**Kick-off: palletizing cobot arm with vacuum gripper**

Packing plants want to stack cartons at the end of the line without fencing off the floor. They run the stations themselves and their own fitters repair them. We need a jointed arm with its vacuum gripper, on a short column head that fits our palletizing station. Volume is 120 a year.

**Work**
- Rated load 20 kg at the tool face, gripper included; reach 1650 mm from shoulder to tool axis.
- Cartons from 300 × 250 to 600 × 400 mm, up to 300 mm high and 14 kg. Some infeeds slope by up to 10°, in either direction.
- Pallets on both sides of the station; six cartons a minute, two shifts a day.

**People and surroundings**
- People work beside it, so the outside must be smooth, with nothing to catch a sleeve.
- It holds its load when power fails, and a trapped person can be freed without drive power.
- Cardboard dust; the arm itself to IP54.

**Station**
- Four M12 screws come from below on a 190 mm square. Some stations put the arm on a lifting ram with 250 mm travel, and the opening round the column must stay covered.
- The head may cover 480 × 350 mm of the cabinet top. Everything above the pedestal weighs at most 110 kg without a carton.
- The cabinet supplies 48 V DC (60 A steady, 100 A for 2 s), 24 V, 0.5 MPa air, CAN FD, a brake line and two torque-off lines.
- Tool face to ISO 9409-1-63-4-M6.

**Repair**
- Any axis is exchanged on site within two hours with hand tools, and no piece lifted for it exceeds 25 kg.

**Making**
We are a machine builder with our own machine shop. We can look after at most eight hard tools (moulds or dies) for this product.

**Design reasoning**

### What a carton at 1650 mm asks

With the arm level, the load alone puts 20 × 9.81 × 1.65 = 324 N m on the shoulder. The links add an estimated 350 N m, so the shoulder must hold about 680 N m all day. The sloping infeeds settle the number of axes: the gripper has to pitch and roll at any swing angle.

| Choice | Taken | Loses because |
|---|---|---|
| Axes | six | a four-axis arm with levelling rods keeps the gripper level, so it can't meet a carton at 10°; its rods also make pinch points |
| Reducer | hollow strain wave | 160:1 in planetary stages puts sun wheels where the cables should pass, so they would hang outside |
| Link seams | radial screws under a flush band | axial M6 screws round a 193 mm barrel need a rim of about 217 mm, with heads to catch on |
| Ejectors | on the column head | on the gripper they take 0.38 kg of payload and need air and 24 V at the tool |
| Vacuum line | outside hose | two 10 mm tubes don't pass the wrist's 12 mm cable way |

### Links that add up to the reach

The upper arm is 812 mm, the forearm 685 mm and the wrist offset 153 mm: 1650 mm. The forearm lies 195 mm beside the upper arm, so the tubes can pass each other.

The upper tube is 127 × 4 mm. At J2's peak torque its bored end sees 1147 N m / 40.8 cm³ = 28 MPa. Stiffness matters more: under 20 kg this tube adds about 0.8 mm of sag at the gripper. The forearm tube, 107.95 × 3.2 mm, also sees 28 MPa at J3's peak. At the edges of their pin holes both see about three times that; the fatigue life there has to be worked out.

### One joint layout in three sizes

Motor, reducer, brake and drive board share one barrel. J1 and J2 use the large size, J3 the middle one, J4 to J6 the small one. Fitters learn one joint.

| Axis | Needs, N m | Steady, N m | Peak, N m | Brake at output, N m |
|---|---|---|---|---|
| J1 | acceleration only | 790 | 1147 | 5 × 160 = 800 |
| J2 | about 680 | 6.6 × 160 × 0.75 = 790 | 1147 | 10 × 160 = 1600 |
| J3 | about 280 | 4 × 120 × 0.75 = 360 | 650 | 6 × 120 = 720 |
| J4 | about 57 at 10° | 87, the reducer's rated torque | 204 | 2 × 100 = 200 |
| J5 | about 22 at 10° | 87 | 204 | 200 |
| J6 | turns the carton | 87 | 204 | 200 |

At 3000 rpm, 160:1 gives 112°/s, so J1 is rated 110°/s and a half turn takes about 1.6 s plus ramps. J1 holds no weight; its brake is softer so that a power cut doesn't throw the carton off the cups.

The flexspline is clamped to the output flange through a diamond friction shim. Eight M10 at about 45 kN hold 8 × 45 × 0.45 × 27 = 4370 N m. A crossed roller bearing carries each output. In J1 a 1147 N m tilt counts as 2 × 1147 / 0.146 = 15.7 kN of radial load; the bearing's rating for it is still to be confirmed.

J1 to J3 have a heat block that leads the switches' heat into the ribbed back of the casting.

### Seams without visible screws

Each spigot enters a socket, clocked by a key pin. At the base 24 M6 screws at an assumed 8 kN hold 24 × 8 × 0.15 × 87 = 2500 N m by friction, twice the peak. The weakest seam, the wrist's with twelve M4 at 3.5 kN, holds 12 × 3.5 × 0.15 × 45 = 280 N m against 204. A thin band covers their heads.

### Holding cardboard

Two bars carry 24 cups of 40 mm. Taking 30 mm of each lip as effective, −40 kPa gives 24 × 707 × 0.04 = 680 N. The smallest carton covers 16 cups: 450 N, 3.3 times the weight of 14 kg. Each cup has a self-closing valve, so the uncovered ones don't spill the vacuum.

Each bar holds 1.3 l of air. Some 4 m of 10 mm tube adds at most 0.3 l, so ejectors at the base lose little time.

### A head that can ride on a ram

The column is 152.4 mm square tube between two 12.7 mm plates. A 1147 N m tilt over a corner pulls 1147 / 0.269 = 4.3 kN on one anchor screw. A bellows hangs from the top plate. Its ten shut folds, opened from 4 to 34 mm each, follow about 300 mm of lift. The ejectors sit in a sheet box beside the foot.

### Materials and processes at 120 a year

| Pieces | Material | Process and what it asks |
|---|---|---|
| Foot, joint housings, forearm root | A356 | sand casting; 2.5 mm stock in the bores. The foot's 8 mm wall feeds its 12 mm socket ring |
| Tubes and their ends | 6061-T6 | turned, bonded on 45 mm sleeves and pinned |
| Gear cases, output flanges | 7075-T6 | turned; bear highly loaded screw heads |
| Motor housings, end plates, tool flange, stem and its flange | 6061-T6 | turned |
| Rotor and output shafts | 42CrMo4 | turned |
| Column plates, bearing retainers | S235 | laser |
| Box, lid, bellows frame | DC01 | laser, folded where needed |
| Gripper bars, heat blocks | 6063-T6 | extruded; three dies |
| Caps | PC-ABS | moulded with 1° draft; three moulds for 720 caps a year |
| Seam bands | 5052-H32 | strip, rolled |
| Column | S235 | sawn from square tube |
| Bridge, bar end plates | 6061-T6 | laser |
| Drive boards | FR4 | six layers, placed by machine |
| Gaskets | foam, NBR | cut from sheet |

Motors, reducers, bearings, brakes, encoders, seals, ejectors, cups, bellows, hose covers and the gripper's hood are bought.

### Cables inside, air outside

Two flat twins and a signal cable run from board to board through the hollow output shafts. Rubber grips at both ends let them twist between the grips and not at the plugs. Six straps hold the 32 mm hose to the tubes and stem.

Bare buckles stand 4.5 mm off a tube, and the elbows and gauge up to 40 mm above the bars: enough to catch a sleeve. So a fabric cover closes over hose and straps on each tube and on the stem, and leaves the ribbed backs bare. A fabric hood spans both bars and closes round stem and hose; the gauge is read through a clear panel. Covers and hood open along a seam, and hold on hook-and-loop tape stuck round tubes and stem.

### Building and repairing it

Motor and gear are built as a cartridge that slides into the housing from the output end. Brake, encoder and board follow from the cap end. The arm then grows from the base outward, each lead plugged in before its seam closes; bands, caps, hose straps, their covers and the gripper's hood come last. To change an axis, a fitter takes off the covers, loosens the hose straps, opens the caps, unplugs the leads, peels off the bands and undoes the radial screws. Beyond J1 and J2 the arm weighs more than 25 kg, so there it first comes apart at several seams.

### Check against the brief

| Target | Verdict |
|---|---|
| 20 kg at 1650 mm | met on drive torque, J2 needs about 680 of 790 N m, if the closed barrel sheds the motor's heat, which is to be tested; the output bearings' rating is to be confirmed |
| Carton sizes, 14 kg | met at rest, 3.3 times, if the smallest carton is picked centred: its edges lie only 7 mm outside the outer cups, so the infeed must centre it; grip while accelerating to be tested. The gripper weighs about 5 kg, its hood and hose cover 0.15 kg, which leaves 20 − 14 − 5 − 0.15 = 0.85 kg, so the gripper must be weighed with the hose it carries |
| 10° slopes | met; J4 about 57 of 87 N m |
| Both sides | J1's drive turns ±180°; whether the outside hose follows is to be tested |
| Six a minute, two shifts | to be tested, also while the scanner slows the arm; the life of reducers and output bearings has to be worked out from the load cycle |
| Work beside people | missed in part: the seams are smooth, and covers and a hood close over the buckles and the gripper's fittings, but the hose's loops at the joints can catch a sleeve; contact forces to be tested. Spring guides must draw in the loops; free movement, cooling and whether the loops still catch are then to be tested. J1's 110°/s alone means 1.92 × (1.65 + 0.36) = 3.9 m/s at the far corner of the largest carton, so a scanner must slow the arm when someone comes near, to a speed that the contact tests allow; that costs cartons a minute |
| Hold at power loss, release | arm: met on brake torque; carton: missed, as the ejectors need air and 24 V. A battery must back their 24 V and, when the air gives out, drive a vacuum pump in the cabinet until the carton is lowered by brake release; the pump's size has to be worked out from the cartons' leakage, and the holding time tested. Release needs a battery in the cabinet for the brake line and the boards' standby supply |
| IP54 arm | joints and caps are sealed for it; the link seams and the foot meet metal on metal and need sealant, which isn't in the model yet; then to be tested |
| M12 on 190 mm, ISO tool face | met: four M12 threads on a 190 mm square; 80 mm boss, 40 mm recess, four M6 on 63 mm |
| Ram travel 250 mm | met, about 300 mm; the cabinet must hold the bellows' lower edge |
| 480 × 350 mm | met by the head, 426 × 310 mm; the hose swings out to about 345 mm from the column's axis, some 140 mm above the cabinet, and the station's designers must be asked whether it may |
| 110 kg | not shown yet, 100 kg by estimate: the pieces 98 kg, cables and hose some 2 kg; to be weighed |
| Supply | to be tested; 80 A estimated in the hardest move, so the controller must plan within the limits |
| Two hours, 25 kg | time to be tested, above all for J1; heaviest joint about 17 kg by estimate, if the arm is taken apart seam by seam |
| Eight hard tools | met, three moulds and three dies; the foundry's patterns aren't counted |

Weak spots still open:
- The long stem limits tilt. At 40° outward, 20 kg at the cup lips asks 96 N m of J4, above its steady 87, so the controller must not hold such a pose.
- There are no hard stops; the controller alone limits travel. A separate safety circuit must watch the joints' encoders and stop the arm beyond its set travel or speed.
- The outside hose can snag, and its free length limits how far J1 and the wrist can turn; the spring guides must cure both.
- The valve box is vented, not IP54, and its exhaust slots face the foot across a narrow gap, so they must move to a free side.

The model that follows doesn't yet show the spring guides, the scanner, the safety circuit, or the vacuum pump and its battery. All of them hold up release, because without them the arm could hurt someone beside it.

design.py (build123d, millimetres) builds the pieces and their assembly, and ends with product, the parts list, where each made piece names the folder of its shop programs. Its other words: bodies: what moves as one, the first standing still; joins: how the copies of a body hold; joints: a tree, each at 0 in the pose drawn; couples: gears, screws, belts and cables; cables: drawn only; order: each copy with the way it comes from, and how far; show: about six seconds of the product at work; stands: false if it is held, hung or bolted down; mounted: what a wall, door or bench holds; part_of: the larger machine; yearly: how many are made in a year; spec: the ratings, loads, sizes and flows of such a product; drives: what moves each axis; tools: tool points with their payload; unit: two parts of one bought reducer or screw. Part 1 of 4:

FILE: design.py
"""Six-axis palletizing cobot, 20 kg at 1650 mm, with a twin-bar vacuum gripper, on the head of its fixed column."""

import math
from dataclasses import dataclass
from functools import cache

from build123d import *


# ---------------------------------------------------------------- links and pose

UPPER_ARM, FOREARM = 812, 685  # axis to axis; with one wrist offset they make the reach
YAW, LEAN, ELBOW_BEND = -12, 39, 105  # J1 from the plate's length, J2 from upright, J3 from straight
PAYLOAD_KG = 20

# ---------------------------------------------------------------- shop standards

PITCH = {3: 0.5, 4: 0.7, 5: 0.8, 6: 1, 8: 1.25, 10: 1.5, 12: 1.75, 16: 2}
CORE = {3: 2.5, 4: 3.3, 5: 4.2, 6: 5, 8: 6.8, 10: 8.5, 12: 10.2, 16: 14}
CLEAR = {3: 3.4, 4: 4.5, 5: 5.5, 6: 6.6, 8: 9, 10: 11, 12: 13.5}
HEAD = {3: 5.5, 4: 7, 5: 8.5, 6: 10, 8: 13, 10: 16, 12: 18}  # ISO 4762, class 12.9; set with thread locker, but with a dry nylon patch in the PC-ABS caps, which the liquid cracks
KEY, SUNK_KEY = {3: 2.5, 4: 3, 5: 4, 6: 5, 8: 6, 10: 8, 12: 10}, {3: 2, 4: 2.5, 5: 3, 6: 4}
SUNK_HEAD = 2.24  # ISO 10642: head over thread diameter
SPRING_PIN = {3: (0.6, 0.6, 0.36, 6.32), 4: (0.8, 0.75, 0.48, 11.24)}  # ISO 8752: wall, tapered ends, slot as fitted, and kN in double shear
G18, G18_PITCH, G14, G14_PITCH = 9.73, 0.907, 13.16, 1.337  # ISO 228 pipe threads
PIPE_CORE, DRILL_POINT = {G18: 8.8, G14: 11.8}, 0.3  # a drill's point, in diameters
LEAD = 0.5  # lead-in chamfer
PLAY, SOCKET_PLAY, SEAT_PLAY = 0.04, 0.04, 0.08  # of a pilot, of a spigot between two links (H7/g6, gauged), and of the bolted bearing in its housing
GEAR_PLAY = 0.01  # of the pilots that centre a reducer: the five between its splines leave 0.025 off centre at worst
KEY_D, KEY_L, KEY_BACK, KEY_SUNK, KEY_NOTCH = 5, 12, 4, 0.2, 7  # the pin in a socket's wall, and its notch in the spigot
PRESS, DOWEL_PRESS, SLIP = 0.01, 0.02, 0.02  # how tight a bearing and a dowel sit, and how free a dowel
STOCK = 2.5  # left on a casting where it is machined
RUN_OUT = 6  # a cast socket is bored so far past its spigot, out into the cored way
SEAM = 1  # running gap between two links
BAND_STEP, BAND_SHEET, BAND_GAP, BAND_EDGE, HEAD_SINK = 0.8, 0.76, 1, 0.3, 0.3
GASKET, GASKET_SQUEEZED, FOAM, FOAM_SQUEEZED, LIP_GRIP, CASE_GRIP = 1, 0.8, 2, 1.4, 0.6, 0.3
CAP_WALL, CAP_FLOOR, CAP_DRAFT = 2.5, 3, 1
UP, DOWN = (Align.CENTER, Align.CENTER, Align.MIN), (Align.CENTER, Align.CENTER, Align.MAX)
X, Y, Z = Vector(1, 0, 0), Vector(0, 1, 0), Vector(0, 0, 1)
FLIP = Rot(180, 0, 0)


def polar(radius, degrees):
    return radius * math.cos(math.radians(degrees)), radius * math.sin(math.radians(degrees))


def corners(x, y):
    return [(x, y), (-x, y), (-x, -y), (x, -y)]


def frame(origin, z_dir, x_dir):
    return Location(Plane(origin, x_dir=x_dir, z_dir=z_dir))


@dataclass(frozen=True)
class Bolts:
    """A circle of cap screws; their heads bear at the height seat, and their shanks point along way."""

    size: int
    length: float
    circle: float
    count: int
    seat: float
    way: int = -1
    start: float = 0

    @property
    def points(self):
        return [polar(self.circle / 2, self.start + k * 360 / self.count) for k in range(self.count)]

    @property
    def places(self):
        return [Pos(x, y, self.seat) * (FLIP if self.way > 0 else Pos()) for x, y in self.points]

    def thread_depth(self, face):
        """Of a blind hole that starts at the height face: two pitches past the screw's tip."""
        return math.ceil(self.length - abs(face - self.seat) + 2 * PITCH[self.size])


def drill_depth(size, thread_depth):
    return thread_depth + 3 * PITCH[size]


@dataclass(frozen=True)
class Socket:
    """Where two links meet: a spigot in a bore, a key pin that lets it in one way only, radial countersunk screws, and a flush band over their heads.
     The mouth lies on z = 0 and looks along +z.
    Pin, screws"""

    name: str
    outside: float
    bore: float
    depth: float
    spigot_wall: float
    size: int
    length: float
    count: int

    @property
    def step(self):
        return self.outside - 2 * BAND_STEP

    @property
    def angles(self):
        return [(k + 0.5) * 360 / self.count for k in range(self.count)]

    def radial(self, diameter):
        return [Rot(0, 0, a) * Pos(diameter / 2, 0, -self.depth / 2) * Rot(0, 90, 0) for a in self.angles]

    @property
    def places(self):
        return self.radial(self.step - 2 * HEAD_SINK)

    @property
    def key(self):
        return frame((self.step / 2, 0, KEY_BACK - self.depth), X, Z)


BASE_SOCKET = Socket("Base", outside=193, bore=174, depth=20, spigot_wall=10, size=6, length=20, count=24)
ARM_SOCKET = Socket("Arm", outside=170, bore=152, depth=20, spigot_wall=10, size=6, length=20, count=24)
FORE_SOCKET = Socket("Forearm", outside=158, bore=140, depth=16, spigot_wall=8, size=5, length=16, count=18)
ELBOW_SOCKET = Socket("Elbow", outside=146, bore=128, depth=16, spigot_wall=8, size=5, length=16, count=18)
WRIST_SOCKET = Socket("Wrist", outside=104, bore=90, depth=12, spigot_wall=7, size=4, length=12, count=12)
SOCKETS = BASE_SOCKET, ARM_SOCKET, FORE_SOCKET, ELBOW_SOCKET, WRIST_SOCKET

# ---------------------------------------------------------------- the three sizes of joint

BALL_BEARING = {25: ("6805", 37), 30: ("6806", 42), 40: ("6808", 52), 50: ("6810", 65)}  # by bore: name, outside
BALL_WIDTH, END_PLATE, PILOT, BOARD, LINER_WALL, SHIM = 7, 7, 2, 2, 0.5, 0.15
SPRING_FREE, SPRING_GAP, SPRING_SHEET, READER_GAP = 1.5, 0.8, 0.5, 0.7
RETAINER, RETAINER_ROOM, RETAINER_NIP, BEARING_LIP, BRAKE_SINK = 3.04, 3.2, 0.2, 1.3, 1.5  # the rotor's fixed bearing, and the brake's pilot over it
RING_GROOVE_W, RING_GROOVE, RING_COLLAR = 1.1, 0.7, 1.4  # for the retaining ring behind that bearing
FLEX_PIN_ROOM = 0.3  # in shim and output flange, which the flexspline's pins only lead onto the screws' holes
CORD, CORD_GROOVE_W, CORD_GROOVE = 1, 1.35, 0.75  # O-rings in the circular spline's faces
FLEX_PIN_OUT, READER_POST, READER_SINK, NOTCH_CORNER, GRIP_H, GRIP_TIGHT = 4, 6, 1, 3.175, 6, 0.4
HEAT_W, HEAT_SCREW_Y, HEAT_SCREW, HEAT_SEAT, HEAT_PAD, HEAT_PAD_SQUEEZED = 42, 8, 25, 19, 2, 1.4
HEAT_STEP, HEAT_LEG, HEAT_DROP, HEAT_GAP = 5, 12, 35, 2.5  # clear of the motor socket's pins; down the ribbed back, and off it
BOARD_HOLE, PEG_D, PEG_OUT, PEG_BACK = {3: 3.2, 4: 4.3}, 3, 5.17, 3.175
SMALL_PLUG, CONTACT_H = 9, 3  # over the board: the mated plugs for brake, encoder and tool, and the contacts in a socket
BACK_CROWN, BACK_CORNER, BACK_SHOULDER = 2, 0.5, 0.3  # the ribbed back of a housing, in barrel radii
GROOVE_DEPTH = 1.8
CAP_FRONT_ANGLE, CAP_BACK_ANGLE = 35, 40


@dataclass(frozen=True)
class Lead:
    """A lead that is d thick, and its keyed plug: how high that stands over the board when mated, and the pitch of its contacts."""

    d: float
    plug: str
    plug_h: float
    pitch: float


HEAVY_TWIN, LIGHT_TWIN = Lead(3.2, "XT60", 26, 7.2), Lead(2.2, "XT30", 21, 5)  # flat twins of 4 and 1.5 mm2, two side by side in each harness
SIGNALS = Lead(4, "DF11", 10, 2)  # six cores of 0.25 mm2
HEAVY_PHASE, LIGHT_PHASE = Lead(4.5, "Mega-Fit", 23, 5.7), Lead(3.5, "Micro-Fit", 18, 3)  # four cores a phase, of 1.3 and 0.5 mm2


class Joint:
    """One size of joint. Its axis is z: the seam at z = 0, the output below it, the cap on top, the branch toward +x."""

    def __init__(j, name, **sizes):
        j.name = name
        j.__dict__.update(sizes)
        j.radius = j.barrel / 2
        # heights, from the output end up
        j.seal_z = j.lip + 1
        j.bearing_z = j.seal_z + j.seal_w + 1
        j.case_z = j.bearing_z + j.bearing_w
        j.seat_z = j.case_z + j.case_flange
        j.ring_z = j.seat_z + j.ring
        j.boss_z = j.case_z + 1
        j.hub_z = j.boss_z - SHIM
        j.spline_z = j.boss_z + j.cup
        j.tube_seal_z = j.spline_z + 1.5 + j.tube_seal_w
        j.nose_z = j.tube_seal_z + 0.5
        j.motor_z = j.spline_z + j.spline_w
        j.shaft_seal_z = j.motor_z + PILOT + 1
        j.front_z = j.shaft_seal_z + j.shaft_seal_w + 2
        j.spring_z = j.front_z - SPRING_GAP
        j.web_z = j.spring_z - 1
        j.stack_z = j.front_z + BALL_WIDTH + 1 + j.winding
        j.stack_top = j.stack_z + j.stack
        j.can_top = j.stack_top + j.winding + 3.5
        j.plate_top = j.can_top + END_PLATE
        j.brake_z = j.plate_top - BRAKE_SINK
        j.retainer_z = j.brake_z - RETAINER_ROOM
        j.rear_z = j.retainer_z - BALL_WIDTH
        j.brake_top = j.brake_z + j.brake_h
        j.code_z = j.brake_top + 2
        j.reader_z = j.code_z + 3.5 + READER_GAP
        j.reader_top = j.reader_z + 1.6
        j.board_z = j.plate_top + j.pillar
        j.board_top = j.board_z + BOARD
        j.cap_z = j.rim_z + FOAM_SQUEEZED
        # diameters that follow from others
        j.brake_seat, j.flats, j.code_seat = j.rear - 1, j.rear - 4, j.rear - 5
        j.code_d, j.seat_d = j.tube + 22, j.bearing_od + SEAT_PLAY
        j.retainer_d, j.liner_bore, j.board_bore = BALL_BEARING[j.rear][1] + 17, j.tube_bore - 2 * LINER_WALL, j.tube + 8
        # screws
        sink = j.bearing_screw[0] + 0.5
        j.head_room = j.spline_screw[0] + 0.5
        j.bearing_bolts = Bolts(*j.bearing_screw, j.bearing_z + sink, 1)
        j.flange_bolts = Bolts(*j.flange_screw, j.lip, 1)
        j.flex_bolts = Bolts(*j.flex_screw, j.boss_z - j.hub_floor, 1)
        j.spline_bolts = Bolts(*j.spline_screw, j.case_z + j.head_room, 1)
        j.wave_bolts = Bolts(*j.wave_screw, j.spline_z + 0.5, 1)
        j.plate_bolts = Bolts(j.small, j.plate_screw, j.can_circle, 4, j.plate_top, start=-30)
        j.pillar_bolts = Bolts(j.small, 6, j.pillar_circle, 4, j.plate_top, start=45)
        j.board_bolts = Bolts(j.small, 8, j.pillar_circle, 4, j.board_top, start=45)
        j.brake_bolts = Bolts(j.small, j.brake_screw, j.brake_d - 2 * j.small - 1, 3, j.brake_top)
        j.reader_bolts = Bolts(3, 12, j.code_d + 9, 2, j.reader_top, start=90)
        j.retainer_bolts = Bolts(3, 10, BALL_BEARING[j.rear][1] + 8, 4, j.retainer_z + RETAINER, start=15)
        j.case_bore = j.spline_bolts.circle + HEAD[j.spline_bolts.size] + 1.5
        j.case_spigot = j.case_bore + 3.5
        j.flex_pins = [polar(j.flex_bolts.circle / 2, a + 180 / j.flex_bolts.count) for a in (0, 180)]
        # the cap's screws: two beside the branch, two in the corners of the back
        r = j.radius
        j.corner_x = math.sqrt((BACK_CROWN - BACK_CORNER) ** 2 - BACK_SHOULDER**2) * r - (BACK_CROWN - j.back) * r
        front = polar(r - j.boss_inset, CAP_FRONT_ANGLE)
        dx, dy = polar(BACK_CORNER * r - j.boss_inset, CAP_BACK_ANGLE)
        j.cap_points = [(x, side * y) for x, y in (front, (-j.corner_x - dx, BACK_SHOULDER * r + dy)) for side in (1, -1)]
        j.cap_seat = j.cap_screw - 2 * j.small - FOAM_SQUEEZED
        j.cap_thread = 2 * j.small + 2
        j.cap_places = [Pos(x, y, j.cap_z + j.cap_seat) for x, y in j.cap_points]
        j.bolt_sets = {"bearing": j.bearing_bolts, "flange": j.flange_bolts, "flexspline": j.flex_bolts, "spline": j.spline_bolts, "cam": j.wave_bolts,
                       "plate": j.plate_bolts, "brake": j.brake_bolts, "reader": j.reader_bolts, "board": j.board_bolts}
        j.screw_sets = {"cap": j.cap_points, "retainer": j.retainer_bolts.points, **{name: bolts.points for name, bolts in j.bolt_sets.items()}}
        # centres of the grooves in the ribbed back
        rise = [(k - (j.grooves - 1) / 2) * j.groove_pitch for k in range(j.grooves)]
        out = BACK_CROWN * r + j.groove_d / 2 - GROOVE_DEPTH
        j.groove_points = [((BACK_CROWN - j.back) * r - math.sqrt(out**2 - y**2), y) for y in rise]
        # sockets, all on top of the drive board: a row of twin, signals and twin for the hollow shaft, and one for the branch
        j.heavy = j.amps > 10
        j.phase = HEAVY_PHASE if j.heavy else LIGHT_PHASE
        j.axis_plugs, j.branch_plugs = ([(k * j.plug_pitch, side * j.plug_row) for k in (-1, 0, 1)] for side in (-1, 1))
        j.ways = [(k * 0.23 * j.liner_bore, (-0.14 if k else 0.24) * j.liner_bore) for k in (-1, 0, 1)]  # of the three leads in the shaft
        j.ribbon_x, j.encoder_plug = j.tube / 2 + 2, (j.tube / 2 + 15, 0)
        # the leads of motor and brake rise on either side of the board's tongue
        reach = j.board_back - (10 if j.heavy else 8)
        j.motor_plug, j.brake_plug, j.brake_rise = (-reach, 0), (-reach, j.board_tongue - 5), (14 - reach, j.board_tongue + 3)
        j.motor_rises = [(j.rise_x + k * (j.phase.d + 0.5), -j.board_tongue - j.phase.d / 2 - 1) for k in (-1, 0, 1)]
        # the larger drives have a block that leads the heat of switches and motor into the housing's ribbed back
        j.heat_points = [(-math.sqrt((j.can_circle / 2) ** 2 - HEAT_SCREW_Y**2), side * HEAT_SCREW_Y) for side in (1, -1) if j.heavy]
        j.heat_in, j.heat_step_x, j.heat_out = -j.brake_d / 2 - 1.5, 7 - reach, j.wall + GROOVE_DEPTH + HEAT_GAP - j.back * r
        j.heat_top = j.board_z - HEAT_PAD_SQUEEZED


# peak: the drive's limit, within the reducer's
SHOULDER = Joint(
    "Shoulder", barrel=195, wall=5, branch_z=111, back=1.26, back_z=27, rim_z=216, cap_h=24, cap_edge=15, blend=5, socket=BASE_SOCKET,
    grooves=5, groove_pitch=16, groove_d=9.525, boss_inset=9, small=4, cap_screw=20,
    lip=3, collar=168, seal_w=8, bearing_od=184, bearing_id=108, bearing_w=20, rollers=146, case_flange=14, ring=14, throat=157,
    gear=45, ratio=160, rated=790, peak=1147, speed=110, spline_od=155, spline_w=19, pilot=124, teeth_d=114, cup=38,
    boss=72, boss_bore=36, boss_w=9, hub_floor=12, hub_bore=98, clamp_w=14, tube=28, tube_bore=24, tube_seal_w=4,
    stator=130, stack=26, winding=6.5, rim=2.8, stator_bore=94, rotor_bore=72, slots=24, torque=6.6, amps=41,
    can=145, can_circle=138, can_base=25, shaft_bore=29, wave_bore=35, front=50, rear=40, shaft_seal_w=5, waves=6, flex_pin=(4, 20),
    brake_d=120, brake_h=18, brake_torque=10, brake_watts=14, brake_screw=25, plate_screw=16, pillar=30, pillar_circle=132,
    board_d=146, board_back=108, board_tongue=33, plug_row=42, plug_pitch=14, shaft_twin=HEAVY_TWIN, branch_twin=HEAVY_TWIN, notch_angle=210, rise_x=-78,
    bearing_screw=(6, 40, 171, 16), flange_screw=(6, 25, 120, 12), flex_screw=(10, 35, 54, 8),
    spline_screw=(8, 65, 140, 16), wave_screw=(4, 25, 42, 6),
    grams=dict(outer=1290, inner=1130, spline=1050, flexspline=500, wave=740, stack=1100, windings=430, rotor=610, brake=700, armature=190, disc=80))
ELBOW = Joint(
    "Elbow", barrel=158, wall=4.5, branch_z=94, back=1.26, back_z=9, rim_z=190, cap_h=20, cap_edge=13, blend=5, socket=ELBOW_SOCKET,
    grooves=5, groove_pitch=13, groove_d=9.525, boss_inset=7.5, small=4, cap_screw=16,
    lip=2, collar=138, seal_w=6, bearing_od=152, bearing_id=80, bearing_w=15, rollers=118, case_flange=10, ring=11, throat=136,
    gear=40, ratio=120, rated=360, peak=650, speed=150, spline_od=135, spline_w=17, pilot=110, teeth_d=102, cup=34,
    boss=64, boss_bore=32, boss_w=8, hub_floor=10, hub_bore=68, clamp_w=12, tube=20, tube_bore=16.5, tube_seal_w=4,
    stator=115, stack=23, winding=5, rim=2.8, stator_bore=84, rotor_bore=64, slots=24, torque=4, amps=25,
    can=130, can_circle=123, can_base=14, shaft_bore=21, wave_bore=26, front=40, rear=30, shaft_seal_w=4, waves=5, flex_pin=(4, 20),
    brake_d=98, brake_h=18, brake_torque=6, brake_watts=12, brake_screw=25, plate_screw=16, pillar=28, pillar_circle=108,
    board_d=122, board_back=90, board_tongue=33, plug_row=36, plug_pitch=14, shaft_twin=LIGHT_TWIN, branch_twin=HEAVY_TWIN, notch_angle=210, rise_x=-65,
    bearing_screw=(4, 30, 143.5, 16), flange_screw=(6, 20, 96, 12), flex_screw=(10, 30, 50, 8),
    spline_screw=(6, 55, 120, 16), wave_screw=(3, 20, 32, 4),
    grams=dict(outer=720, inner=690, spline=760, flexspline=340, wave=560, stack=750, windings=290, rotor=460, brake=480, armature=130, disc=50))
WRIST = Joint(
    "Wrist", barrel=106, wall=4, branch_z=85, back=1.36, back_z=3, rim_z=146, cap_h=30, cap_edge=9, blend=3, socket=WRIST_SOCKET,
    grooves=4, groove_pitch=10.5, groove_d=6.35, boss_inset=5.5, small=3, cap_screw=25,
    lip=2, collar=88, seal_w=5, bearing_od=100, bearing_id=46, bearing_w=12, rollers=74, case_flange=8, ring=9, throat=86,
    gear=25, ratio=100, rated=87, peak=204, speed=180, spline_od=85, spline_w=10, pilot=67, teeth_d=63.5, cup=24,
    boss=40, boss_bore=20, boss_w=5, hub_floor=8, hub_bore=40, clamp_w=7, tube=16, tube_bore=13, tube_seal_w=3,
    stator=70, stack=18, winding=5, rim=2, stator_bore=51, rotor_bore=40, slots=18, torque=1.25, amps=10,
    can=82, can_circle=76, can_base=14, shaft_bore=17, wave_bore=20, front=30, rear=25, shaft_seal_w=4, waves=4, flex_pin=(3, 16),
    brake_d=68, brake_h=15, brake_torque=2, brake_watts=7, brake_screw=20, plate_screw=12, pillar=28, pillar_circle=76,
    board_d=84, board_back=61, board_tongue=24, plug_row=24, plug_pitch=11, shaft_twin=LIGHT_TWIN, branch_twin=LIGHT_TWIN, notch_angle=205, rise_x=-45,
    bearing_screw=(3, 25, 92, 12), flange_screw=(4, 16, 56, 8), flex_screw=(5, 20, 30, 8),
    spline_screw=(4, 40, 75, 16), wave_screw=(3, 16, 25, 4),
    grams=dict(outer=300, inner=235, spline=210, flexspline=84, wave=126, stack=175, windings=95, rotor=112, brake=200, armature=70, disc=25))
JOINT_SIZES = SHOULDER, ELBOW, WRIST
BASE_BRAKE = 5  # N m; J1 holds no weight, and a harder stop at a power cut would throw the carton off the cups
TOOL_LEAD, TOOL_PLUG = Lead(4, "PH", SMALL_PLUG, 2), (0, -35)  # on the wrist's board


@dataclass(frozen=True)
class Housing:
    """A joint's casting: the barrel of its size, and a branch of that length which ends in that socket."""

    joint: Joint
    socket: Socket
    branch: float

    @property
    def mouth(self):
        return frame((self.branch, 0, self.joint.branch_z), X, Z)


BASE_HOUSING = Housing(SHOULDER, BASE_SOCKET, 124)
SHOULDER_HOUSING = Housing(SHOULDER, ARM_SOCKET, 123)
ELBOW_HOUSING = Housing(ELBOW, ELBOW_SOCKET, 101)
WRIST_HOUSING = Housing(WRIST, WRIST_SOCKET, 67)

# ---------------------------------------------------------------- tubes and their ends

ROOT_D, ROOT_WALL, ROOT_HEEL, ROOT_NECK, ROOT_BRANCH, ROOT_EDGE, ROOT_DOME, ROOT_BLEND = FORE_SOCKET.outside, 4.5, 120, 98, 100, 30, 5, 4
ROOT_SIDE, ROOT_END = frame((ROOT_BRANCH, 0, 0), X, Z), Pos(0, 0, ROOT_NECK)
UPPER_D, UPPER_WALL, FORE_D, FORE_WALL = 127, 4, 107.95, 3.2
SLEEVE, SLEEVE_WALL, GLUE_GAP, TUBE_SKIM = 45, 3.5, 0.2, 1  # bonded into the tube, whose ends are bored so much over the stock's bore
TUBE_PIN_D, TUBE_PIN_L, TUBE_PIN_ANGLES = 6, 8, (0, 110, 250)  # they set each end's twist and back up the glue; flush and painted over


@dataclass(frozen=True)
class TubeEnd:
    """Its shoulder bears on a socket's mouth at z = 0; a rim and a flare lead to the tube."""

    socket: Socket
    rim_d: float
    rim_h: float
    flare: float
    tube_d: float
    tube_wall: float

    @property
    def length(self):
        return self.rim_h + self.flare + 2

    @property
    def seat(self):
        return self.tube_d - 2 * self.tube_wall + TUBE_SKIM

    def pins(self, diameter):
        return [frame((*polar(diameter / 2, a), self.length + SLEEVE / 2), polar(1, a), Z) for a in TUBE_PIN_ANGLES]


UPPER_FOOT = TubeEnd(ARM_SOCKET, 170, 5, 19, UPPER_D, UPPER_WALL)
UPPER_HEAD = TubeEnd(ELBOW_SOCKET, 142, 6, 4, UPPER_D, UPPER_WALL)
FORE_HEAD = TubeEnd(FORE_SOCKET, 158, 10, 12, FORE_D, FORE_WALL)
FORE_FOOT = TubeEnd(WRIST_SOCKET, FORE_D, 4, 0, FORE_D, FORE_WALL)
UPPER_TUBE = UPPER_ARM - SHOULDER_HOUSING.branch - ELBOW_HOUSING.branch - UPPER_FOOT.length - UPPER_HEAD.length
FORE_TUBE = FOREARM - ROOT_NECK - WRIST_HOUSING.branch - FORE_HEAD.length - FORE_FOOT.length

# ---------------------------------------------------------------- column head, bellows, valve box, foot

PLATE_L, PLATE_W, PLATE_T, PLATE_X, PLATE_TOP, PLATE_CORNER = 426, 310, 12.7, -54, 118, 3
PLATE_UNDER = PLATE_TOP - PLATE_T
COLUMN, COLUMN_WALL, COLUMN_CORNER = 152.4, 6.35, 12.7
# the column's foot lies on the station's pedestal, or on the ram of its lift, and is screwed on from below, out of the cabinet
COLUMN_FOOT, COLUMN_WAY, ANCHOR_PITCH, ANCHOR = 232, 110, 190, 12
ANCHOR_POINTS = corners(ANCHOR_PITCH / 2, ANCHOR_PITCH / 2)
FRAME_INSET, FRAME_SHEET, FRAME_H, FRAME_RIM, FRAME_RELIEF, CLINCH_HOLE = 7, 1.9, 15, 28, 8, 5.4
FRAME_L, FRAME_W = PLATE_L - 2 * FRAME_INSET, PLATE_W - 2 * FRAME_INSET
FRAME_POINTS = [(x, side * (FRAME_W / 2 - 18)) for x in (-180, 0, 180) for side in (1, -1)]
CUFF, CUFF_SCREW_DROP, CUFF_LONG_PITCH, CUFF_SHORT_PITCH = 2, 8.5, 80, 204
CUFF_PLACES = [
    *(frame((k * CUFF_LONG_PITCH, side * FRAME_W / 2, -CUFF_SCREW_DROP), Y * side, X) for side in (1, -1) for k in range(-2, 3)),
    *(frame((side * FRAME_L / 2, k * CUFF_SHORT_PITCH / 2, -CUFF_SCREW_DROP), X * side, Y) for side in (1, -1) for k in (1, -1))]
FOLD_DEPTH, FOLD_SKIN, OPEN_CRESTS, SHUT_FOLDS = 19, 6, (87, 53, 41), 10
BOX_L, BOX_W, BOX_PILLAR, BOX_X, BOX_SHEET = 162, 204, 60, -183, 1.9
LID_SHEET, LID_SCREW = 3.04, 10  # its black screws lie flush
BOX_POINTS, BOX_H = corners(BOX_L / 2 - 14, BOX_W / 2 - 20), BOX_PILLAR + BOX_SHEET
BOX_GLAND_X, BOX_GLAND_Z, GLAND_THREAD, GLAND_HOLE = -50, 31, 32, 32.5
BOX_WINDOW, BOX_WINDOW_AT = (44, 56), (-28, -40)  # air and plugs come up from the cabinet
VENT_L, VENT_W, VENT_PITCH, VENTS = 24, 4, 12, 5  # the ejectors' exhaust
EJECTOR_L, EJECTOR_W, EJECTOR_H, EJECTOR_EAR, EJECTOR_PITCH, EJECTOR_PORT_Z = 100, 20, 44, 4, 122, 29
EJECTOR_POINTS = [(BOX_WINDOW_AT[0] + side * 11, -26) for side in (-1, 1)]
EJECTOR_SCREWS = [(x, y + end * EJECTOR_PITCH / 2) for x, y in EJECTOR_POINTS for end in (1, -1)]
INLET_D, INLET_FLANGE, INLET_FLANGE_T, INLET_PITCH, INLET_L = 40, 56, 4, 44, 42
FOOT_SQUARE, FOOT_FLANGE, FOOT_H, FOOT_WALL, FOOT_CORNER, FOOT_DRAFT = 200, 27, 139, 8, 4, 1
FOOT_BORE = 181  # at the underside; it narrows with the outside's draft, so that the wall stays thick enough to feed the socket's ring
FOOT_POINTS, FOOT_SPOT_D, FOOT_SPOT = corners(84, 84), 22, 1
DOWEL_D, DOWEL_L, FOOT_DOWEL_HOLE, FOOT_DOWELS = 8, 20, 11, [(91, 61), (-89, -55)]  # not opposite, so that the foot seats one way only
DOWEL_SUNK, DIAMOND_D = PLATE_T - 1, 7.95  # how deep both pins sit in the plate, and the diamond pin across its lands

# ---------------------------------------------------------------- tool flange, stem, gripper

TOOL_BODY, TOOL_BOSS_D, TOOL_BOSS, TOOL_ROOM_D, TOOL_ROOM, TOOL_WAY = 31, 80, 11, 52, 28, 20
TOOL_FACE = -TOOL_BODY - TOOL_BOSS
TOOL_RECESS_D, TOOL_RECESS, TOOL_CIRCLE, TOOL_PIN_D, TOOL_PIN_L, TOOL_PIN_HOLE = 40, 6.5, 63, 6, 12, 7  # ISO 9409-1-63-4-M6: boss 80 h8, recess 40 H7, pin hole 6 H7
TOOL_FIT, TOOL_PLUG_D, TOOL_PLUG_SINK = 0.01, 24, 2  # into the standard's tolerances; the plug's head lies under the recess's floor
TOOL_PIN = polar(TOOL_CIRCLE / 2, 45 - YAW)
TOOL_SOCKET = frame((*polar(WRIST_SOCKET.outside / 2, 90), -21), Y, Z)  # M8 socket for tool signals
TOOL_THREAD, TOOL_PITCH, TOOL_CORE, TOOL_TAPPED = 10, 0.75, 9.2, 14
STEM_FLANGE_D, STEM_FLANGE, STEM_D, STEM_WALL, STEM_L = 75, 10, 41.275, 3.2, 341.5
STEM_SEAT, STEM_SLEEVE, STEM_WAY, STEM_PIN_L = 36, 60, 24, 40  # the flange's sleeve is bonded and pinned in the stem
STEM_CROSS = Rot(0, 0, 45) * frame((0, STEM_D / 2, -STEM_SLEEVE * 2 / 3), Y, Z)
STEM_BOLTS = Bolts(6, 20, TOOL_CIRCLE, 4, -STEM_FLANGE, 1)
BRIDGE_L, BRIDGE_W, BRIDGE_T, BRIDGE_SCREW_X, BRIDGE_WINDOW, BRIDGE_WINDOW_Y = 144, 240, 7.94, 62, (96, 64), 65
BAR_L, BAR_W, BAR_H, BAR_Y, BAR_WALL, BAR_WEB, BAR_RIB = 390, 120, 40, 63, 2, 2, 6  # walls, web and ribs
SLOT_Y, SLOT_MOUTH, SLOT_W, SLOT_LIP, SLOT_DEEP = 48, 6.2, 11.2, 2.2, 6.8
SIDE_GROOVE_Z, SIDE_GROOVE_W, SIDE_GROOVE = -24, 8, 3
END_T, END_SCREW_Z, END_THREAD, END_PORT_W = 4.76, -14, 12, 9
CUP_ROW, CUP_PITCH, CUPS_IN_ROW, CUP_RIB_W, PORT_RIB_W = 35, 72, 6, 15, 19
CUP_POINTS = [((k - (CUPS_IN_ROW - 1) / 2) * CUP_PITCH, side * CUP_ROW) for side in (1, -1) for k in range(CUPS_IN_ROW)]
END_POINTS = [(side * SLOT_Y, END_SCREW_Z) for side in (1, -1)]
BAR_END_HOLES = [frame((end * BAR_L / 2, y, z), X * end, Y) for end in (1, -1) for y, z in END_POINTS]
BRIDGE_POINTS = [(x, y) for inner in (1, -1) for x, y in corners(BRIDGE_SCREW_X, BAR_Y + inner * SLOT_Y)]
ELBOW_X, GAUGE_X, SPARE_X = 145, 182, -165
PORT_PLUG_D, PORT_PLUG_H, PORT_PLUG_KEY = 14, 2.5, 5
CUP_D, CUP_H, CUP_FOLD, CUP_NECK, CUP_WALL, CUP_POST, CUP_HEX, CUP_HEX_H = 40, 44, 39, 7, 2.4, 12, 14, 5
AIR_TUBE, FITTING_D, FITTING_HEX, FITTING_HEX_H, FITTING_AXIS, FITTING_REACH = 10, 18, 16, 12, 27, 27
COLLAR_D, COLLAR_NECK, COLLAR_OUT, COLLAR_RIM, COLLAR_SUNK = 16, 13, 3.5, 1.5, 5
GAUGE_D, GAUGE_DEPTH, GAUGE_NECK, GAUGE_SQUARE, GAUGE_FOOT_D, GAUGE_FOOT = 39, 25, 15, 14, 13, 7
FITTING_MOUTH = frame((FITTING_REACH, 0, FITTING_AXIS), X, Y)
CUP_NAME = f"blue silicone vacuum cup for cartons, {CUP_D} mm, 2.5 folds, short G1/8 nipple with seal and self-closing flow valve"
FITTING_NAME = f"push-in elbow G1/4 with seal, {AIR_TUBE} mm tube, long, swivelling"
GAUGE_NAME = "vacuum gauge 40, -1 to 0 bar, long G1/8 stem with seal at the back"

# ---------------------------------------------------------------- hose and straps

HOSE_D, STRAP_T, ARM_STRAP_W, STEM_STRAP_W, BUCKLE_WIRE = 32, 1.5, 36, 30, 3
UPPER_LIE, FORE_LIE, STEM_LIE, STEM_HOSE_ANGLE, HOSE_END = (261, 677), (182, 590), (109, 264), 192, 279  # where the hose lies straight, under a cover
UPPER_STRAPS, FORE_STRAPS, STEM_STRAPS = (295, 643), (216, 556), (139, 234)  # their buckles lie between the cover's hems
COVER_ROOM, COVER_CLOTH, COVER_HEM, COVER_SEAM = 5, 1, 10, 1  # the room clears strap and buckle
HOOD_L, HOOD_W, HOOD_LOW, HOOD_SHOULDER, HOOD_TOP, HOOD_NECK, HOOD_NECK_T = 409, 2 * BAR_Y + BAR_W, -18, 45, 84, (130, 110), 4  # inside; heights from the bars' top
HOSE_BEHIND = (-235, 179, 156), (-230, 235, 159), (-121, 290, 163), (66, 270, 164), (216, 60, 170)  # on the plate's axes; the others on the arm's
HOSE_FRONT = (102, -150, 177), (52, -280, 201), (7, -375, 256)
HOSE_RISE = (-12, -392, 340), (-31, -385, 416), (-38, -345, 483), (-51, -285, 549)
HOSE_ARCH = (-408, -170, 1120), (-448, -140, 1159), (-512, -100, 1178), (-572, -70, 1152), (-619, -50, 1095), (-652, -40, 1028)
HOSE_LOOP = (-954, -10, 530), (-1040, 20, 483), (-1132, 20, 461), (-1224, -30, 430), (-1231, -90, 391), (-1193, -150, 340), (-1149, -190, 287)
TUBE_TAILS = [  # from the hose's end to each bar, on the gripper's axes: point and direction
    [((-25, -28, 32), (0.6, -0.6, -0.6)), ((40, -60, 15), X)],
    [((-27, 26, 34), (0.4, 0.7, -0.6)), ((40, 62, 15), X)]]

# ---------------------------------------------------------------- where each link stands

WRIST_RISE = PLATE_TOP + FOOT_H + SEAM + SHOULDER.branch_z + polar(UPPER_ARM, LEAN)[0] + polar(FOREARM, LEAN + ELBOW_BEND)[0]
CUP_DROP = WRIST.branch_z + SEAM - TOOL_FACE + STEM_FLANGE + STEM_L + BRIDGE_T + BAR_H + CUP_HEX_H + CUP_H
DECK = Pos(0, 0, CUP_DROP - WRIST_RISE)  # the top of the station's cabinet; the cups reach below it, down to z = 0
PLATE = DECK * Pos(0, 0, PLATE_TOP)
UNDER_PLATE = DECK * Pos(PLATE_X, 0, PLATE_UNDER)
BOX = PLATE * Pos(BOX_X, 0, 0)
ARM = DECK * Rot(0, 0, YAW)
FOOT_MOUTH = ARM * Pos(0, 0, PLATE_TOP + FOOT_H) * Rot(0, 0, -90)
OFF_SEAM = Pos(0, 0, SEAM)
FROM_BRANCH = Rot(0, 0, 180) * FLIP  # a spigot that leaves one mouth and enters another
J1 = FOOT_MOUTH * OFF_SEAM
J2_OUT = J1 * BASE_HOUSING.mouth * OFF_SEAM
J2 = J2_OUT * Rot(0, 0, LEAN)
UPPER_FROM = J2 * SHOULDER_HOUSING.mouth
UPPER_TO = UPPER_FROM * Pos(0, 0, UPPER_ARM - SHOULDER_HOUSING.branch - ELBOW_HOUSING.branch) * FLIP
J3 = UPPER_TO * ELBOW_HOUSING.mouth.inverse()
J3_OUT = J3 * Rot(0, 0, 180 + ELBOW_BEND)
ROOT = J3_OUT * OFF_SEAM.inverse() * ROOT_SIDE.inverse()
FORE_FROM = ROOT * ROOT_END
FORE_TO = ROOT * Pos(0, 0, FOREARM - WRIST_HOUSING.branch) * FROM_BRANCH
J4 = FORE_TO * WRIST_HOUSING.mouth.inverse()
J4_OUT = J4 * Rot(0, 0, LEAN + ELBOW_BEND - 90)  # holds J5 level
J5 = J4_OUT * OFF_SEAM.inverse() * WRIST_HOUSING.mouth.inverse()
J5_OUT = J5 * Rot(0, 0, 90)
J6 = J5_OUT * OFF_SEAM.inverse() * WRIST_HOUSING.mouth.inverse()
J6_OUT = J6
TOOL = J6_OUT * OFF_SEAM.inverse()
STEM_TOP = TOOL * Pos(0, 0, TOOL_FACE) * Rot(0, 0, -YAW)  # the gripper stands square to the plate
STEM = STEM_TOP * Pos(0, 0, -STEM_FLANGE)
GRIPPER = STEM * Pos(0, 0, -STEM_L - BRIDGE_T)
BARS = [GRIPPER * Pos(0, side * BAR_Y, 0) for side in (-1, 1)]
BAR_ENDS = [bar * frame((end * BAR_L / 2, 0, 0), X * end, Y * end) for bar in BARS for end in (1, -1)]
CUPS = [bar * Pos(x, y, -BAR_H) for bar in BARS for x, y in CUP_POINTS]
FITTINGS = [bar * Pos(ELBOW_X, 0, 0) * Rot(0, 0, 180) for bar in BARS]
GAUGE = BARS[0] * Pos(GAUGE_X, 0, 0)
SPARE_PORTS = [bar * Pos(SPARE_X, 0, 0) for bar in BARS]
GLAND = BOX * frame((BOX_GLAND_X, BOX_W / 2, BOX_GLAND_Z), Y, X)
EJECTORS = [BOX * Pos(x, y, BOX_SHEET) for x, y in EJECTOR_POINTS]
UPPER_SPINE = UPPER_FROM * Pos(0, 0, -SHOULDER_HOUSING.branch) * Rot(0, 0, 90)  # x toward the hose
FORE_SPINE = ROOT * Rot(0, 0, 90)
STEM_SPINE = STEM * Rot(0, 0, STEM_HOSE_ANGLE) * FLIP

SHOULDER.frames, SHOULDER.outputs = [J1, J2], [J1, J2_OUT]
ELBOW.frames, ELBOW.outputs = [J3], [J3_OUT]
WRIST.frames, WRIST.outputs = [J4, J5, J6], [J4_OUT, J5_OUT, J6_OUT]
UPPER_ENDS, FORE_ENDS = ((UPPER_FOOT, UPPER_FROM), (UPPER_HEAD, UPPER_TO)), ((FORE_HEAD, FORE_FROM), (FORE_FOOT, FORE_TO))
TUBE_PINS = [at * pin for e, at in UPPER_ENDS + FORE_ENDS for pin in e.pins(e.tube_d - 0.2)]
BAND_JOINT = Rot(0, 0, 180)

# ---------------------------------------------------------------- features that many pieces share


def half_section(*points):
    """The half section of a round piece through (diameter, z); a third number breaks that corner, or rounds it if negative."""
    with BuildSketch(Plane.XZ) as section:
        with BuildLine():
            Polyline(*[(d / 2, z) for d, z, *_ in points], close=True)
        make_face()
        for d, z, *edge in points:
            if edge and edge[0]:
                corner = section.vertices().sort_by_distance((d / 2, z, 0))[0]
                if edge[0] > 0:
                    chamfer(corner, edge[0])
                else:
                    fillet(corner, -edge[0])
    return section.sketch


def ring_section(inside, outside, z, height, edge=0):
    return half_section((inside, z, edge), (outside, z, edge), (outside, z + height, edge), (inside, z + height, edge))


def through(points, diameter):
    """Holes along z, right through the piece."""
    with Locations(*points):
        Hole(diameter / 2, depth=250)


def bored(points, z, way, diameter, depth):
    """Holes along z from the height z, depth deep along way."""
    with Locations(*[(x, y, z) for x, y in points]):
        Cylinder(diameter / 2, depth, align=UP if way > 0 else DOWN, mode=Mode.SUBTRACT)


def tapped(points, z, way, size, depth):
    """Blind tapped holes, drilled deeper than their thread."""
    bored(points, z, way, size, depth)
    bored(points, z, way, CORE[size], drill_depth(size, depth))


def socket_room(s, past=RUN_OUT):
    """What is machined away at a socket's mouth: the bore with its lead-in, the step for the band, the holes for screws and key pin."""
    with BuildPart() as room:
        revolve(half_section((0, 0), (s.bore + 2 * LEAD, 0), (s.bore, -LEAD), (s.bore, -s.depth - past), (0, -s.depth - past)))
        revolve(ring_section(s.step, s.outside + 12, -s.depth, s.depth))
        countersink = SUNK_HEAD * s.size + 2 * HEAD_SINK
        with Locations(*s.radial(s.step)):
            Cone(0, countersink / 2, countersink / 2, align=DOWN)
            Cylinder(CLEAR[s.size] / 2, (s.step - s.bore) / 2 + 1, align=DOWN)
        with Locations(s.key):
            Cylinder((KEY_D - DOWEL_PRESS) / 2, (s.step - s.bore) / 2 + 1, align=DOWN)
    return room.part


def spigot_threads(s, z):
    """The radial tapped holes and the key's notch of a spigot whose shoulder lies at the height z."""
    with Locations(*[Pos(0, 0, z) * at for at in s.radial(s.bore)]):
        Cylinder(s.size / 2, s.spigot_wall + 1, align=DOWN, mode=Mode.SUBTRACT)
    with Locations(((s.bore - s.spigot_wall) / 2, 0, z - s.depth)):
        Box(s.spigot_wall + 2, KEY_D + SLIP, KEY_NOTCH, align=UP, mode=Mode.SUBTRACT)


def passage(s, length, wall, far=None):
    """The cored way behind a socket, as cast: it narrows toward the mouth, so that the screws have a thick ring. A drafted one ends at the diameter far."""
    wide, narrow = s.outside - 2 * wall, s.bore - 2 * STOCK
    ring = -s.depth
    points = (0, -length), (far or wide, -length), (wide, ring - (wide - narrow)), (narrow, ring), (narrow, 0), (0, 0)
    return revolve(half_section(*points), mode=Mode.PRIVATE)


# ---------------------------------------------------------------- joint housings, caps, gaskets


def egg(j, z, inset=0):
    """The outline of a barrel with its back, at the height z. An inset one leaves more wall behind the grooves."""
    r = j.radius
    crown_x, shift = (BACK_CROWN - j.back) * r, GROOVE_DEPTH * bool(inset)
    corner, small = Vector(-j.corner_x + shift, BACK_SHOULDER * r), BACK_CORNER * r - inset
    flank = math.degrees(math.atan2(corner.Y, corner.X) - math.acos((1 - BACK_CORNER) * r / corner.length))
    crown = math.degrees(math.atan2(corner.Y, -j.corner_x - crown_x))
    a, b, c, d = Vector(polar(r - inset, flank)), *(corner + Vector(polar(small, t)) for t in (flank, (flank + crown) / 2, crown))
    other = lambda p: Vector(p.X, -p.Y)
    with BuildSketch(Plane.XY.offset(z)) as outline:
        with BuildLine():
            ThreePointArc(other(a), (r - inset, 0), a)
            ThreePointArc(d, (inset + shift - j.back * r, 0), other(d))
            for side in (Vector, other):
                Line(side(a), side(b))
                ThreePointArc(side(b), side(c), side(d))
        make_face()
    return outline.sketch


def under_back(j, z, inset=0):
    """What is cut from under the back, so that it rises out of the round barrel at the height z."""
    d = j.barrel - 2 * inset
    return half_section((d, -10), (1.5 * j.barrel, -10), (1.5 * j.barrel, z + 0.2 * j.barrel), (d, z))


def branch_seam(part, j, s):
    """The edges along which a branch meets its barrel."""
    on_both = lambda p: abs(math.hypot(p.X, p.Y) - j.radius) < 0.01 and abs(math.hypot(p.Y, p.Z - j.branch_z) - s.outside / 2) < 0.01
    return [e for e in part.edges() if on_both(e @ 0.3) and on_both(e @ 0.6)]


@cache
def housing_outside(h):
    j = h.joint
    with BuildPart() as outside:
        extrude(egg(j, 0), amount=j.rim_z, dir=Z)
        revolve(under_back(j, j.back_z), mode=Mode.SUBTRACT)
        with Locations(h.mouth):
            Cylinder(h.socket.outside / 2, h.branch, align=DOWN)
        fillet(branch_seam(outside.part, j, h.socket), j.blend)
    return outside.part


@cache
def housing_room(h):
    """The hollow as cast, with stock in the bores."""
    j = h.joint
    inside, mouth, throat = j.barrel - 2 * j.wall, j.bearing_od - 2 * STOCK, j.throat - 2 * STOCK
    ring_top = j.ring_z + (inside - throat) / 4
    with BuildPart() as room:
        extrude(egg(j, 0, j.wall), amount=j.rim_z, dir=Z)
        revolve(under_back(j, j.back_z + 1.5 * j.wall, j.wall), mode=Mode.SUBTRACT)
        add(h.mouth * passage(h.socket, h.branch, j.wall))
        revolve(half_section((mouth, 0), (j.barrel, 0), (j.barrel, j.ring_z), (inside, ring_top), (throat, j.ring_z),
                             (throat, j.seat_z - STOCK), (mouth, j.seat_z - STOCK - 1, -2)), mode=Mode.SUBTRACT)
        boss, length = j.boss_inset - 1, drill_depth(j.small, j.cap_thread) + 3
        with Locations(*[(x, y, j.rim_z) for x, y in j.cap_points]):
            Cylinder(boss, length, align=DOWN, mode=Mode.SUBTRACT)
        with Locations(*[(x, y, j.rim_z - length) for x, y in j.cap_points]):
            Cone(1, boss, boss, align=DOWN, mode=Mode.SUBTRACT)
    return room.part


@cache
def make_housing(h):
    j = h.joint
    with BuildPart() as housing:
        add(housing_outside(h))
        add(housing_room(h), mode=Mode.SUBTRACT)
        revolve(half_section((0, 0), (j.seat_d + 2 * LEAD, 0), (j.seat_d, LEAD), (j.seat_d, j.seat_z),
                             (j.throat, j.seat_z), (j.throat, j.ring_z + 3), (0, j.ring_z + 3)), mode=Mode.SUBTRACT)
        add(h.mouth * socket_room(h.socket), mode=Mode.SUBTRACT)
        bored(j.bearing_bolts.points, j.seat_z, 1, j.bearing_bolts.size, ring_thread(j))
        tapped(j.cap_points, j.rim_z, -1, j.small, j.cap_thread)
        bored(j.groove_points, 0, 1, j.groove_d, j.rim_z)
    return housing.part


def ring_thread(j):
    """The bearing's screws are tapped through the housing's ring, out past its sloping back."""
    return j.ring + (j.bearing_bolts.circle + j.bearing_bolts.size - j.throat) / 4 + 2


def draft_pins(points, z, way, diameter, length):
    """Round shapes with a mould's draft: they widen from the height z along way."""
    far = diameter / 2 + length * math.tan(math.radians(CAP_DRAFT))
    return [Pos(x, y, z) * (FLIP if way < 0 else Pos()) * Solid.make_cone(diameter / 2, far, length) for x, y in points]


@cache
def cap_outside(j):
    height = j.cap_h - FOAM_SQUEEZED
    with BuildPart() as outside:
        extrude(egg(j, 0), amount=height, taper=CAP_DRAFT)
        fillet(outside.edges().group_by(Axis.Z)[-1], j.cap_edge)
        add(draft_pins(j.cap_points, j.cap_seat, 1, HEAD[j.small] + 1, height), mode=Mode.SUBTRACT)
        add(draft_pins(j.groove_points, 0, 1, j.groove_d, height), mode=Mode.SUBTRACT)
    return outside.part


@cache
def cap_room(j):
    """The hollow, with a cored boss for each screw."""
    height, bore = j.cap_h - FOAM_SQUEEZED, HEAD[j.small] + 1
    with BuildPart() as room:
        extrude(egg(j, 0, CAP_WALL), amount=height - CAP_WALL, taper=CAP_DRAFT)
        fillet(room.edges().group_by(Axis.Z)[-1], j.cap_edge - CAP_WALL)
        add(draft_pins(j.cap_points, 0, 1, 2 * j.boss_inset - 2, height), mode=Mode.SUBTRACT)
        add(draft_pins(j.cap_points, j.cap_seat - CAP_FLOOR, -1, bore, j.cap_seat - CAP_FLOOR))
        with Locations(*j.cap_points):
            Cylinder(CLEAR[j.small] / 2, j.cap_seat, align=UP)
    return room.part


@cache
def make_cap(j):
    with BuildPart() as cap:
        add(cap_outside(j))
        add(cap_room(j), mode=Mode.SUBTRACT)
    return cap.part


@cache
def cap_gasket_outline(j):
    with BuildSketch() as outline:
        add(egg(j, 0, 0.3))
        add(egg(j, 0, j.wall), mode=Mode.SUBTRACT)
        with Locations(*j.cap_points):
            Circle(j.boss_inset - 1)
            Circle(CLEAR[j.small] / 2, mode=Mode.SUBTRACT)
    return outline.sketch


@cache
def make_cap_gasket(j):
    with BuildPart() as gasket:
        extrude(cap_gasket_outline(j), amount=FOAM, dir=Z)
    return gasket.part


def band_angle(s):
    return 360 - math.degrees(BAND_GAP / (s.outside / 2))

@cache
def make_band(s):
    with BuildPart() as band:
        revolve(ring_section(s.outside - 2 * BAND_SHEET, s.outside, BAND_EDGE - s.depth, s.depth - 2 * BAND_EDGE), revolution_arc=band_angle(s))
    return band.part


# ---------------------------------------------------------------- turned pieces of a joint


def output_flange_section(j):
    s, land = j.socket, j.rollers - 2
    spigot, inside, lip, hub = s.bore - SOCKET_PLAY, s.bore - 2 * s.spigot_wall, j.bearing_od - 2, j.bearing_id - GEAR_PLAY
    tip = -SEAM - s.depth
    return half_section(
        (inside, tip, LEAD), (spigot, tip, LEAD), (spigot, -SEAM), (lip, -SEAM, LEAD), (lip, j.lip, LEAD), (j.collar, j.lip),
        (j.collar, j.bearing_z - 0.5, 1), (land, j.bearing_z - 0.5), (land, j.bearing_z), (hub, j.bearing_z), (hub, j.hub_z, LEAD),
        (j.boss_bore, j.hub_z, LEAD), (j.boss_bore, j.flex_bolts.seat, LEAD), (j.hub_bore, j.flex_bolts.seat), (j.hub_bore, j.lip, LEAD), (inside, j.lip))


@cache
def make_output_flange(j):
    with BuildPart() as flange:
        revolve(output_flange_section(j))
        for bolts in (j.flange_bolts, j.flex_bolts):
            through(bolts.points, CLEAR[bolts.size])
        bored(j.flex_pins, j.hub_z, -1, j.flex_pin[0] + FLEX_PIN_ROOM, FLEX_PIN_OUT + 1)
        spigot_threads(j.socket, -SEAM)
    return flange.part


def gear_case_section(j):
    """Its spigot centres it on the output bearing; the housing only carries the two."""
    spigot, tip, floor = j.case_spigot - GEAR_PLAY, j.case_z - PILOT, j.spline_bolts.seat
    return half_section(
        (j.case_bore, tip, 0.3), (spigot, tip, 0.3), (spigot, j.case_z), (j.bearing_od - PLAY, j.case_z, LEAD), (j.bearing_od - PLAY, j.seat_z, 1), (j.spline_od, j.seat_z),
        (j.spline_od, j.spline_z, LEAD), (j.pilot, j.spline_z, 0.3), (j.pilot, floor), (j.case_bore, floor))


@cache
def make_gear_case(j):
    with BuildPart() as case:
        revolve(gear_case_section(j))
        for bolts in (j.bearing_bolts, j.spline_bolts):
            through(bolts.points, CLEAR[bolts.size])
    return case.part


def motor_housing_section(j):
    bearing, coil_room = BALL_BEARING[j.front][1], j.stator - 2 * j.rim + 1
    floor, base = j.front_z + BALL_WIDTH, j.motor_z + j.can_base
    return half_section(
        (j.pilot, j.motor_z, 0.3), (j.spline_od, j.motor_z, LEAD), (j.spline_od, base, LEAD), (j.can, base), (j.can, j.can_top, LEAD),
        (j.stator, j.can_top, LEAD), (j.stator, j.stack_z), (coil_room, j.stack_z), (coil_room, floor), (bearing, floor, LEAD), (bearing, j.spring_z),
        (bearing - 4, j.spring_z), (bearing - 4, j.web_z), (bearing, j.web_z), (bearing, j.shaft_seal_z, LEAD), (j.pilot, j.shaft_seal_z))


def lead_notch(j):
    """Width of the notch that lets the motor's leads out, its depth in the motor housing's rim, and the radius at which it starts in the end plate.
    The leads stand up in it, inside the can's outline, while the drive goes through the housing's throat."""
    return 3 * j.phase.d + 1, PILOT + j.phase.d, min(j.stator, j.brake_d) / 2 - j.phase.d


@cache
def make_motor_housing(j):
    width, depth, _ = lead_notch(j)
    spline, plate = j.spline_bolts, j.plate_bolts
    with BuildPart() as can:
        revolve(motor_housing_section(j))
        if spline.thread_depth(j.motor_z) < j.can_base:
            tapped(spline.points, j.motor_z, 1, spline.size, spline.thread_depth(j.motor_z))
        else:
            bored(spline.points, j.motor_z, 1, spline.size, j.can_base)
        tapped(plate.points, j.can_top, -1, plate.size, plate.thread_depth(j.can_top))
        with Locations(Rot(0, 0, j.notch_angle) * Pos(j.can / 2, 0, j.can_top)):
            Box(j.can - j.stator + 6, width, depth, align=DOWN, mode=Mode.SUBTRACT)
    return can.part


def end_plate_section(j):
    """From the brake's side: the brake's pilot, the retainer's room, and the seat of the fixed bearing with its lip."""
    bearing, hub, low, floor = BALL_BEARING[j.rear][1], j.retainer_bolts.circle + 6, j.rear_z - BEARING_LIP, j.retainer_z - RETAINER_NIP
    return half_section(
        (bearing - 4, low), (hub, low, LEAD), (hub, j.can_top - PILOT), (j.stator - PLAY, j.can_top - PILOT, LEAD), (j.stator - PLAY, j.can_top), (j.can, j.can_top),
        (j.can, j.plate_top, LEAD), (j.brake_d + PLAY, j.plate_top, 0.3), (j.brake_d + PLAY, j.brake_z), (j.retainer_d + 0.5, j.brake_z), (j.retainer_d + 0.5, floor),
        (bearing, floor, LEAD), (bearing, j.rear_z), (bearing - 4, j.rear_z))


@cache
def make_end_plate(j):
    width, _, start = lead_notch(j)
    with BuildPart() as plate:
        revolve(end_plate_section(j))
        through(j.plate_bolts.points, CLEAR[j.small])
        through(j.pillar_bolts.points + j.brake_bolts.points + j.heat_points, j.small)
        through(j.retainer_bolts.points, j.retainer_bolts.size)
        with BuildSketch(Plane.XY.offset(j.plate_top).rotated((0, 0, j.notch_angle))), Locations((start, 0)):
            RectangleRounded(j.can / 2, width, NOTCH_CORNER, align=(Align.MIN, Align.CENTER))
        extrude(amount=-END_PLATE - PILOT, mode=Mode.SUBTRACT)
    return plate.part


def retainer_outline(j):
    with BuildSketch() as outline:
        Circle(j.retainer_d / 2)
        Circle(BALL_BEARING[j.rear][1] / 2 - 2, mode=Mode.SUBTRACT)
    return outline.sketch


@cache
def make_retainer(j):
    """Clamps the rear bearing's outer ring against the end plate's lip: that bearing takes the cam's thrust both ways."""
    bolts = j.retainer_bolts
    with BuildPart() as retainer:
        extrude(retainer_outline(j), amount=RETAINER)
        with Locations(*on_plane(bolts.points, RETAINER)):
            CounterSinkHole(CLEAR[bolts.size] / 2, SUNK_HEAD * bolts.size / 2, counter_sink_angle=90)
    return retainer.part


def rotor_shaft_section(j, stock=0):
    """stock is left on the bearing seats for grinding."""
    front, rear = j.front + PRESS + 2 * stock, j.rear + PRESS + 2 * stock
    nose, shoulder, stop, top = j.nose_z, j.front_z + BALL_WIDTH, j.stack_z - 2, j.stack_top + 2
    pilot, seat, brake = j.wave_bore - GEAR_PLAY, j.rotor_bore - PLAY, j.retainer_z + RING_GROOVE_W + RING_COLLAR
    return half_section(
        (j.shaft_bore, nose), (pilot, nose, LEAD), (pilot, j.motor_z), (front, j.motor_z, LEAD + stock), (front, shoulder), (j.front + 4, shoulder),
        (j.front + 4, stop - 2, -1), (j.rotor_bore + 3, stop - 2), (j.rotor_bore + 3, stop), (seat, stop), (seat, top, LEAD), (j.rear + 4, top),
        (j.rear + 4, j.rear_z), (rear, j.rear_z), (rear, brake - stock), (j.brake_seat, brake + (j.rear + PRESS - j.brake_seat) / 2), (j.brake_seat, j.code_z - 5, LEAD),
        (j.code_seat - PLAY, j.code_z - 5), (j.code_seat - PLAY, j.code_z, 0.3), (j.shaft_bore, j.code_z, 0.3))


@cache
def make_rotor_shaft(j):
    wave = j.wave_bolts
    with BuildPart() as shaft:
        revolve(rotor_shaft_section(j))
        revolve(ring_section(j.rear - 2 * RING_GROOVE, j.rear + 1, j.retainer_z, RING_GROOVE_W), mode=Mode.SUBTRACT)
        tapped(wave.points, j.motor_z, 1, wave.size, wave.thread_depth(j.motor_z))
        with Locations(*[(0, side * (j.flats / 2 + 5), j.brake_z + 1) for side in (1, -1)]):  # flats that drive the brake disc
            Box(j.rear, 10, j.brake_h, align=UP, mode=Mode.SUBTRACT)
    return shaft.part


def output_shaft_section(j, stock=0):
    """stock is left on the tube for grinding. A long taper leads the seal's lip up from the code ring's seat."""
    pilot, nose, clamp, top, tube = j.boss_bore - GEAR_PLAY, j.boss_z - 6, j.boss_z + j.boss_w, j.code_z + 3.5, j.tube + 2 * stock
    return half_section(
        (j.tube_bore, nose, LEAD), (pilot, nose, LEAD), (pilot, clamp), (j.boss, clamp, LEAD), (j.boss, clamp + j.clamp_w, LEAD),
        (tube, clamp + j.clamp_w, -1), (tube, j.code_z - 1.5 - 4 * stock), (j.tube - 1, j.code_z + 0.5), (j.tube - 1, top, 0.3), (j.tube_bore, top, 0.3))


@cache
def make_output_shaft(j):
    with BuildPart() as shaft:
        revolve(output_shaft_section(j))
        through(j.flex_bolts.points, j.flex_bolts.size)
        through(j.flex_pins, j.flex_pin[0])
    return shaft.part


@cache
def drive_board_outline(j):
    with BuildSketch() as outline:
        Circle(j.board_d / 2)
        RectangleRounded(j.board_back, 2 * j.board_tongue, 6, align=(Align.MAX, Align.CENTER))
        fillet([v for v in outline.vertices() if abs(math.hypot(v.X, v.Y) - j.board_d / 2) < 0.01 and v.X < 0], 2)
        Circle(j.board_bore / 2, mode=Mode.SUBTRACT)  # takes the cable grip; without it the plugs pass
    return outline.sketch


@cache
def make_drive_board(j):
    with BuildPart() as board:
        extrude(drive_board_outline(j), amount=BOARD)
        through(j.board_bolts.points, BOARD_HOLE[j.small])
        if j.heavy:  # the motor's socket stands on pegs
            through([(j.motor_plug[0] - PEG_BACK, side * (2.5 * j.phase.pitch + PEG_OUT)) for side in (1, -1)], PEG_D)
    return board.part


def heat_block_profile(j):
    """In (x, z): it stands on the end plate under all six switches, and its leg hangs down the housing's ribbed back."""
    leg, low, step = j.heat_out + HEAT_LEG, j.plate_top - HEAT_DROP, j.heat_top - HEAT_STEP
    return [(j.heat_in, j.plate_top), (j.heat_in, j.heat_top), (j.heat_step_x, j.heat_top), (j.heat_step_x, step), (j.heat_out, step), (j.heat_out, low), (leg, low), (leg, j.plate_top)]


def make_heat_block(j):
    with BuildPart() as block:
        with BuildSketch(Plane.XZ):
            Polygon(*heat_block_profile(j), align=None)
        extrude(amount=HEAT_W / 2, both=True)
        through(j.heat_points, CLEAR[4])
        bored(j.heat_points, j.plate_top + HEAT_SEAT, 1, HEAD[4] + 1, j.pillar)
    return block.part


# ---------------------------------------------------------------- bought units of a joint
# Reducers and ball bearings are catalogue sizes; motors, crossed roller bearings, brakes, encoders and the thin seals are ordered to these sizes


def make_thermal_pad(j):
    """At its free thickness."""
    with BuildPart() as pad:
        with Locations(((j.heat_in + j.heat_step_x) / 2, 0, j.heat_top)):
            Box(j.heat_in - j.heat_step_x, HEAT_W, HEAT_PAD, align=UP)
    return pad.part
